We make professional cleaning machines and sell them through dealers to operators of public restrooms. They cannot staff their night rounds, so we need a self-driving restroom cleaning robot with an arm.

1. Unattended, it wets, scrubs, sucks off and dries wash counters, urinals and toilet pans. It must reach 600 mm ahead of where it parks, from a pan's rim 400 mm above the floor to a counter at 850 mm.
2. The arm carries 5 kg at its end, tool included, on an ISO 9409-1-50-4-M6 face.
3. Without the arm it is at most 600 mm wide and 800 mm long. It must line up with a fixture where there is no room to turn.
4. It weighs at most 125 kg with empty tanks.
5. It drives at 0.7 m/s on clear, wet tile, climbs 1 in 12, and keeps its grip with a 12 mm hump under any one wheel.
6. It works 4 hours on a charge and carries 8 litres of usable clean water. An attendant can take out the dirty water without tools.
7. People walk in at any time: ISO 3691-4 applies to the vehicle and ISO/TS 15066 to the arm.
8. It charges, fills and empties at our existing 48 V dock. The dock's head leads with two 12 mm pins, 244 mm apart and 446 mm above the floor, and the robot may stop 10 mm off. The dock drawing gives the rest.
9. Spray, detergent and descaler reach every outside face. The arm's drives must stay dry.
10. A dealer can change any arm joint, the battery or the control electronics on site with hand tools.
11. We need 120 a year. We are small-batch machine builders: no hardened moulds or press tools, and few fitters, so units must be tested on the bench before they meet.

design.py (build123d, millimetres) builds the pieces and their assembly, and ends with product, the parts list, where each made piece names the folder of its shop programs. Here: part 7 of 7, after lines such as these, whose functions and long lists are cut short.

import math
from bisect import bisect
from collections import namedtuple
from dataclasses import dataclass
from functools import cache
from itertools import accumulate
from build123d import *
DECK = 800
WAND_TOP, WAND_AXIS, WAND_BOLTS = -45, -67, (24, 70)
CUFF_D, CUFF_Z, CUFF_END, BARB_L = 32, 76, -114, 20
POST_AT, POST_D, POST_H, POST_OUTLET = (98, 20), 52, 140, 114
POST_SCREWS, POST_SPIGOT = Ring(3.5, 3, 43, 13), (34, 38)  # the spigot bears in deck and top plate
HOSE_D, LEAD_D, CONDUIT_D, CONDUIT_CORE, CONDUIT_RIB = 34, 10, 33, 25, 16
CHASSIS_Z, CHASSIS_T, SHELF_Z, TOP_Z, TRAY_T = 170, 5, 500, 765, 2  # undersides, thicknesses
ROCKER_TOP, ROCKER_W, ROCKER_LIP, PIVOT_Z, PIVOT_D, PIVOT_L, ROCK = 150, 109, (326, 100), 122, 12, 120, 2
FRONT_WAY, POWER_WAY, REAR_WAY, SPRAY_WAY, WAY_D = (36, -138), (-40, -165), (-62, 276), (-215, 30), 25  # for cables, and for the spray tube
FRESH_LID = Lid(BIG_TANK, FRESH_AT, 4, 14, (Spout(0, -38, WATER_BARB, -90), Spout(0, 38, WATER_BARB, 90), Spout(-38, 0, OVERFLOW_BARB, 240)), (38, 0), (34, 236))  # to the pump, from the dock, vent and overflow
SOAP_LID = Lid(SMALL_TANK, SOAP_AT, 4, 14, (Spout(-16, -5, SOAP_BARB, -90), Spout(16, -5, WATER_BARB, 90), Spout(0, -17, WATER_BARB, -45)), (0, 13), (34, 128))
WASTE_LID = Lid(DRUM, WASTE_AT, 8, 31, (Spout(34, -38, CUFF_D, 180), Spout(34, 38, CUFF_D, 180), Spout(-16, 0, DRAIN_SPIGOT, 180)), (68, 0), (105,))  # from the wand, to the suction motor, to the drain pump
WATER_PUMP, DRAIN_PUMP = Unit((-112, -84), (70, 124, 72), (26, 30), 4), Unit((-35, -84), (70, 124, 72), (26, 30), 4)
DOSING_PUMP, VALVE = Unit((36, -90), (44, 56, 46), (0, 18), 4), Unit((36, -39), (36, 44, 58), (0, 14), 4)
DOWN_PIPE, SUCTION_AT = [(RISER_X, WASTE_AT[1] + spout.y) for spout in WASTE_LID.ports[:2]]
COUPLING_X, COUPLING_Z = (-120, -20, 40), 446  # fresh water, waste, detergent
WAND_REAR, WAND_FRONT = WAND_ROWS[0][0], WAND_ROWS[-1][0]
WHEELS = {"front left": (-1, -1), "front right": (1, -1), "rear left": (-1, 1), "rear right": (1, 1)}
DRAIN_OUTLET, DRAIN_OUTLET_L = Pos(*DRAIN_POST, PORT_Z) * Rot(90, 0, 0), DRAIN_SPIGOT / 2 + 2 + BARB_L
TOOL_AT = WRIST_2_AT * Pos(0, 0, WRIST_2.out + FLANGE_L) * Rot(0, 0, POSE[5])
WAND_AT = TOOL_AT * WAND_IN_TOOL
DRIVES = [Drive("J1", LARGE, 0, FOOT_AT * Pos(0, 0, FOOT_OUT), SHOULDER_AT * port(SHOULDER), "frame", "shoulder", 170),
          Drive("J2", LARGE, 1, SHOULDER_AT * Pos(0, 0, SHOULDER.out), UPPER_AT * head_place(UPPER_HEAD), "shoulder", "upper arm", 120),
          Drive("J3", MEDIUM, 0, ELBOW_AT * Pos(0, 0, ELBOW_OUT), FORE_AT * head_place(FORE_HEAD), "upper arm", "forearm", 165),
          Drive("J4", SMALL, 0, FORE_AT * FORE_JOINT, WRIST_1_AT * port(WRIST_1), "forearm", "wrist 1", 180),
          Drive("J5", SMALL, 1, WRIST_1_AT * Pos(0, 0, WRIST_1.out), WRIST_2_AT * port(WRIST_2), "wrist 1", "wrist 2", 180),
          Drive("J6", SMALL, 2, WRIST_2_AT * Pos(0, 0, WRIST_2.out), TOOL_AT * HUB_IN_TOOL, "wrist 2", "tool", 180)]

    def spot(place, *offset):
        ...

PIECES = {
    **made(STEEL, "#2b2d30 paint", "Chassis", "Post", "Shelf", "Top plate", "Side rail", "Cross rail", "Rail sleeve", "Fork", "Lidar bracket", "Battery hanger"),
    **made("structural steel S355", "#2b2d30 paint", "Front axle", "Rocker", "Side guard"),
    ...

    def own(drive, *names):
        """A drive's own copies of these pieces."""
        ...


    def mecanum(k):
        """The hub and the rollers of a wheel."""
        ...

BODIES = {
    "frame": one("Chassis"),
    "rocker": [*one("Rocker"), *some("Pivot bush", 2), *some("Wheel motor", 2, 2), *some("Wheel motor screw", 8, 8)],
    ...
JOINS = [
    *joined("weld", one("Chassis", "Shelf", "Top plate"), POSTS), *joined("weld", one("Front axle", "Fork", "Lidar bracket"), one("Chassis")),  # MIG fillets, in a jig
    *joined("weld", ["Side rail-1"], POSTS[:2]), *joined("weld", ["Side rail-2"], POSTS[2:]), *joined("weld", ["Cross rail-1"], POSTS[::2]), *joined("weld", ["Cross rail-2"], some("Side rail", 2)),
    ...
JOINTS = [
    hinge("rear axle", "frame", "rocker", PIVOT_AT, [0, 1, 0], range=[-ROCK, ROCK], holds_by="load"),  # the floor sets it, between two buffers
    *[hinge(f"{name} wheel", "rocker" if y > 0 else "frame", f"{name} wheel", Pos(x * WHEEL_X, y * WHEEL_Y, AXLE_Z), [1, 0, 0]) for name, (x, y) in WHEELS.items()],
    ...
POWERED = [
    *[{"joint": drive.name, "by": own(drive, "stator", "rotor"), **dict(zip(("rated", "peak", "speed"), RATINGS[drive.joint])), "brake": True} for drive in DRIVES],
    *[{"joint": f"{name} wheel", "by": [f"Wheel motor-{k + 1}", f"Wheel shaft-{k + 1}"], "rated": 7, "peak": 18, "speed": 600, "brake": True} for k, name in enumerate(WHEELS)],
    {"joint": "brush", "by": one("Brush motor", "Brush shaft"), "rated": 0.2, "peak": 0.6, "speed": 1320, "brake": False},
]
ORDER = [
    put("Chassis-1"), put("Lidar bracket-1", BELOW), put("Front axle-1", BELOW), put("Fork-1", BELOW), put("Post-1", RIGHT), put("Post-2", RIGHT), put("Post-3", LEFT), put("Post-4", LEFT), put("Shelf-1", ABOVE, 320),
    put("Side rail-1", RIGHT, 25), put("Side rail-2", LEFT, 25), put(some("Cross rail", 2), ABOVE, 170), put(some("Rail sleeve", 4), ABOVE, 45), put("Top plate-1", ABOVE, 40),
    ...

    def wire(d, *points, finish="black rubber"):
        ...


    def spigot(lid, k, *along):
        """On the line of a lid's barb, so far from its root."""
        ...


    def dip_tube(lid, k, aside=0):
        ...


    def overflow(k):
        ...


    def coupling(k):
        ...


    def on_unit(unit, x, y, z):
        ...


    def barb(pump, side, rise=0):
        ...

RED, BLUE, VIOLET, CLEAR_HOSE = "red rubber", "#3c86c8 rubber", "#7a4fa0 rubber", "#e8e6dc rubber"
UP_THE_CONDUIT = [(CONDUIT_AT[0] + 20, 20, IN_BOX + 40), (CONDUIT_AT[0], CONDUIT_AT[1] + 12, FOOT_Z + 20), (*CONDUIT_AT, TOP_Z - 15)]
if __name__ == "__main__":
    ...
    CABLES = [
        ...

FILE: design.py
        wire(11, *spigot(SOAP_LID, 0, 8, 28), (100, -135, 356), (62, -120, 340), on_unit(DOSING_PUMP, 9, 0, 110), on_unit(DOSING_PUMP, 9, 0, 48), finish=CLEAR_HOSE),
        wire(11, on_unit(DOSING_PUMP, -9, 0, 48), (28, -84, 266), (38, -55, 286), on_unit(VALVE, 12, 14, 80), on_unit(VALVE, 12, 14, 22), finish=CLEAR_HOSE),
        wire(6, on_unit(VALVE, 0, 14, 22), on_unit(VALVE, 0, 14, 150), (-60, -30, 385), (-175, -5, 375), (-212, 20, 420), *[(*SPRAY_WAY, SHELF_Z + z) for z in (-40, 40)], (-165, 10, 620), *UP_THE_CONDUIT[1:], finish=BLUE),
        wire(14, coupling(0), (COUPLING_X[0], 262, 447), (-104, 210, 456), *spigot(FRESH_LID, 1, 28, 9), finish=BLUE),
        wire(14, coupling(2), (COUPLING_X[2] - 2, 262, 447), (4, 205, 450), (0, 150, 450), (0, 40, 450), (22, -16, 445), (95, -24, 415), (148, -27, 372), *spigot(SOAP_LID, 1, 28, 9), finish=CLEAR_HOSE),
        wire(17, *spigot(FRESH_LID, 2, 10, 30), (-170, 40, 455), (-178, -10, 425), (-172, -85, 310), *overflow(0), finish=CLEAR_HOSE),
        wire(14, *spigot(SOAP_LID, 2, 9, 28), (170, -145, 349), (130, -200, 340), (0, -200, 315), (-130, -175, 275), *overflow(1), finish=CLEAR_HOSE),
        wire(14, *[spot(DRAIN_OUTLET, 0, 0, far) for far in (DRAIN_OUTLET_L - 18, DRAIN_OUTLET_L + 1)], (20, 15, 468), (16, -28, 425), barb(DRAIN_PUMP, 1, 80), barb(DRAIN_PUMP, 1, -4), finish="grey rubber"),
        wire(14, barb(DRAIN_PUMP, -1, -4), barb(DRAIN_PUMP, -1, 110), (-25, 5, 440), (-16, 60, 451), (-16, 200, 450), (COUPLING_X[1], 262, 446), coupling(1), finish="grey rubber"),
        wire(HOSE_D, (*POST_AT, DECK - POST_SPIGOT[1] - 2), (*POST_AT, TOP_Z - 60), (*DOWN_PIPE, SHELF_Z + 70), (*DOWN_PIPE, SHELF_Z + 6)),
        dip_tube(FRESH_LID, 0), dip_tube(SOAP_LID, 0), dip_tube(WASTE_LID, 2, -40),
    ]

    product = {
        "name": "Restroom cleaning robot", "yearly": 120, "pieces": PIECES, "bodies": BODIES, "joins": JOINS, "joints": JOINTS, "drives": POWERED, "order": ORDER, "cables": CABLES,
        "couples": [{"follows": f"{drive.name} rotor", "drive": drive.name, "ratio": -100, "between": own(drive, "wave generator", "flexspline"), "unit": True} for drive in DRIVES],
        "stops": [{"joint": "rear axle", "at": side * ROCK, "between": ["Rocker-1", f"Buffer-{k + 1}"]} for k, side in enumerate((1, -1))],
        "rolls": {"along": [0, 1, 0], "wheels": [[f"{name} wheel", *mecanum(k)[1:]] for k, name in enumerate(WHEELS)]},
        "tools": [{"on": "Tool flange-1", "at": spot(TOOL_AT), "payload_kg": 5}],  # the cleaning tool's 1.3 kg is part of the 5
        "show": [{"move": {"roll": 250}, "seconds": 1},
                 {"move": {"J1": 25, "J2": 18, "J3": -12, "J4": 30, "J5": 25}, "seconds": 1.2},
                 {"move": {"J1": 45, "J2": 26, "J3": -24, "J5": 40, "brush": 1080}, "seconds": 1.2},
                 {"move": {"J1": 20, "J2": 14, "J3": -4, "J5": 15, "J6": 45, "brush": 2160}, "seconds": 1.2},
                 {"move": {"J1": 0, "J2": 0, "J3": 0, "J4": 0, "J5": 0, "J6": 0}, "seconds": 1.4}],
        "spec": {"grams": 100000,
                 "volts": 48, "watts": 300, "run_hours": 4, "mates": [["Tool flange-1", "PCD 50"]],
                 "flows": [{"of": "air", "bar": 0.12, "in": spot(WAND_AT, WAND_FRONT + 40, 0, WAND_AXIS), "out": spot(WAND_AT, CUFF_Z, 0, CUFF_END + 4), "bore": 18}]},
    }
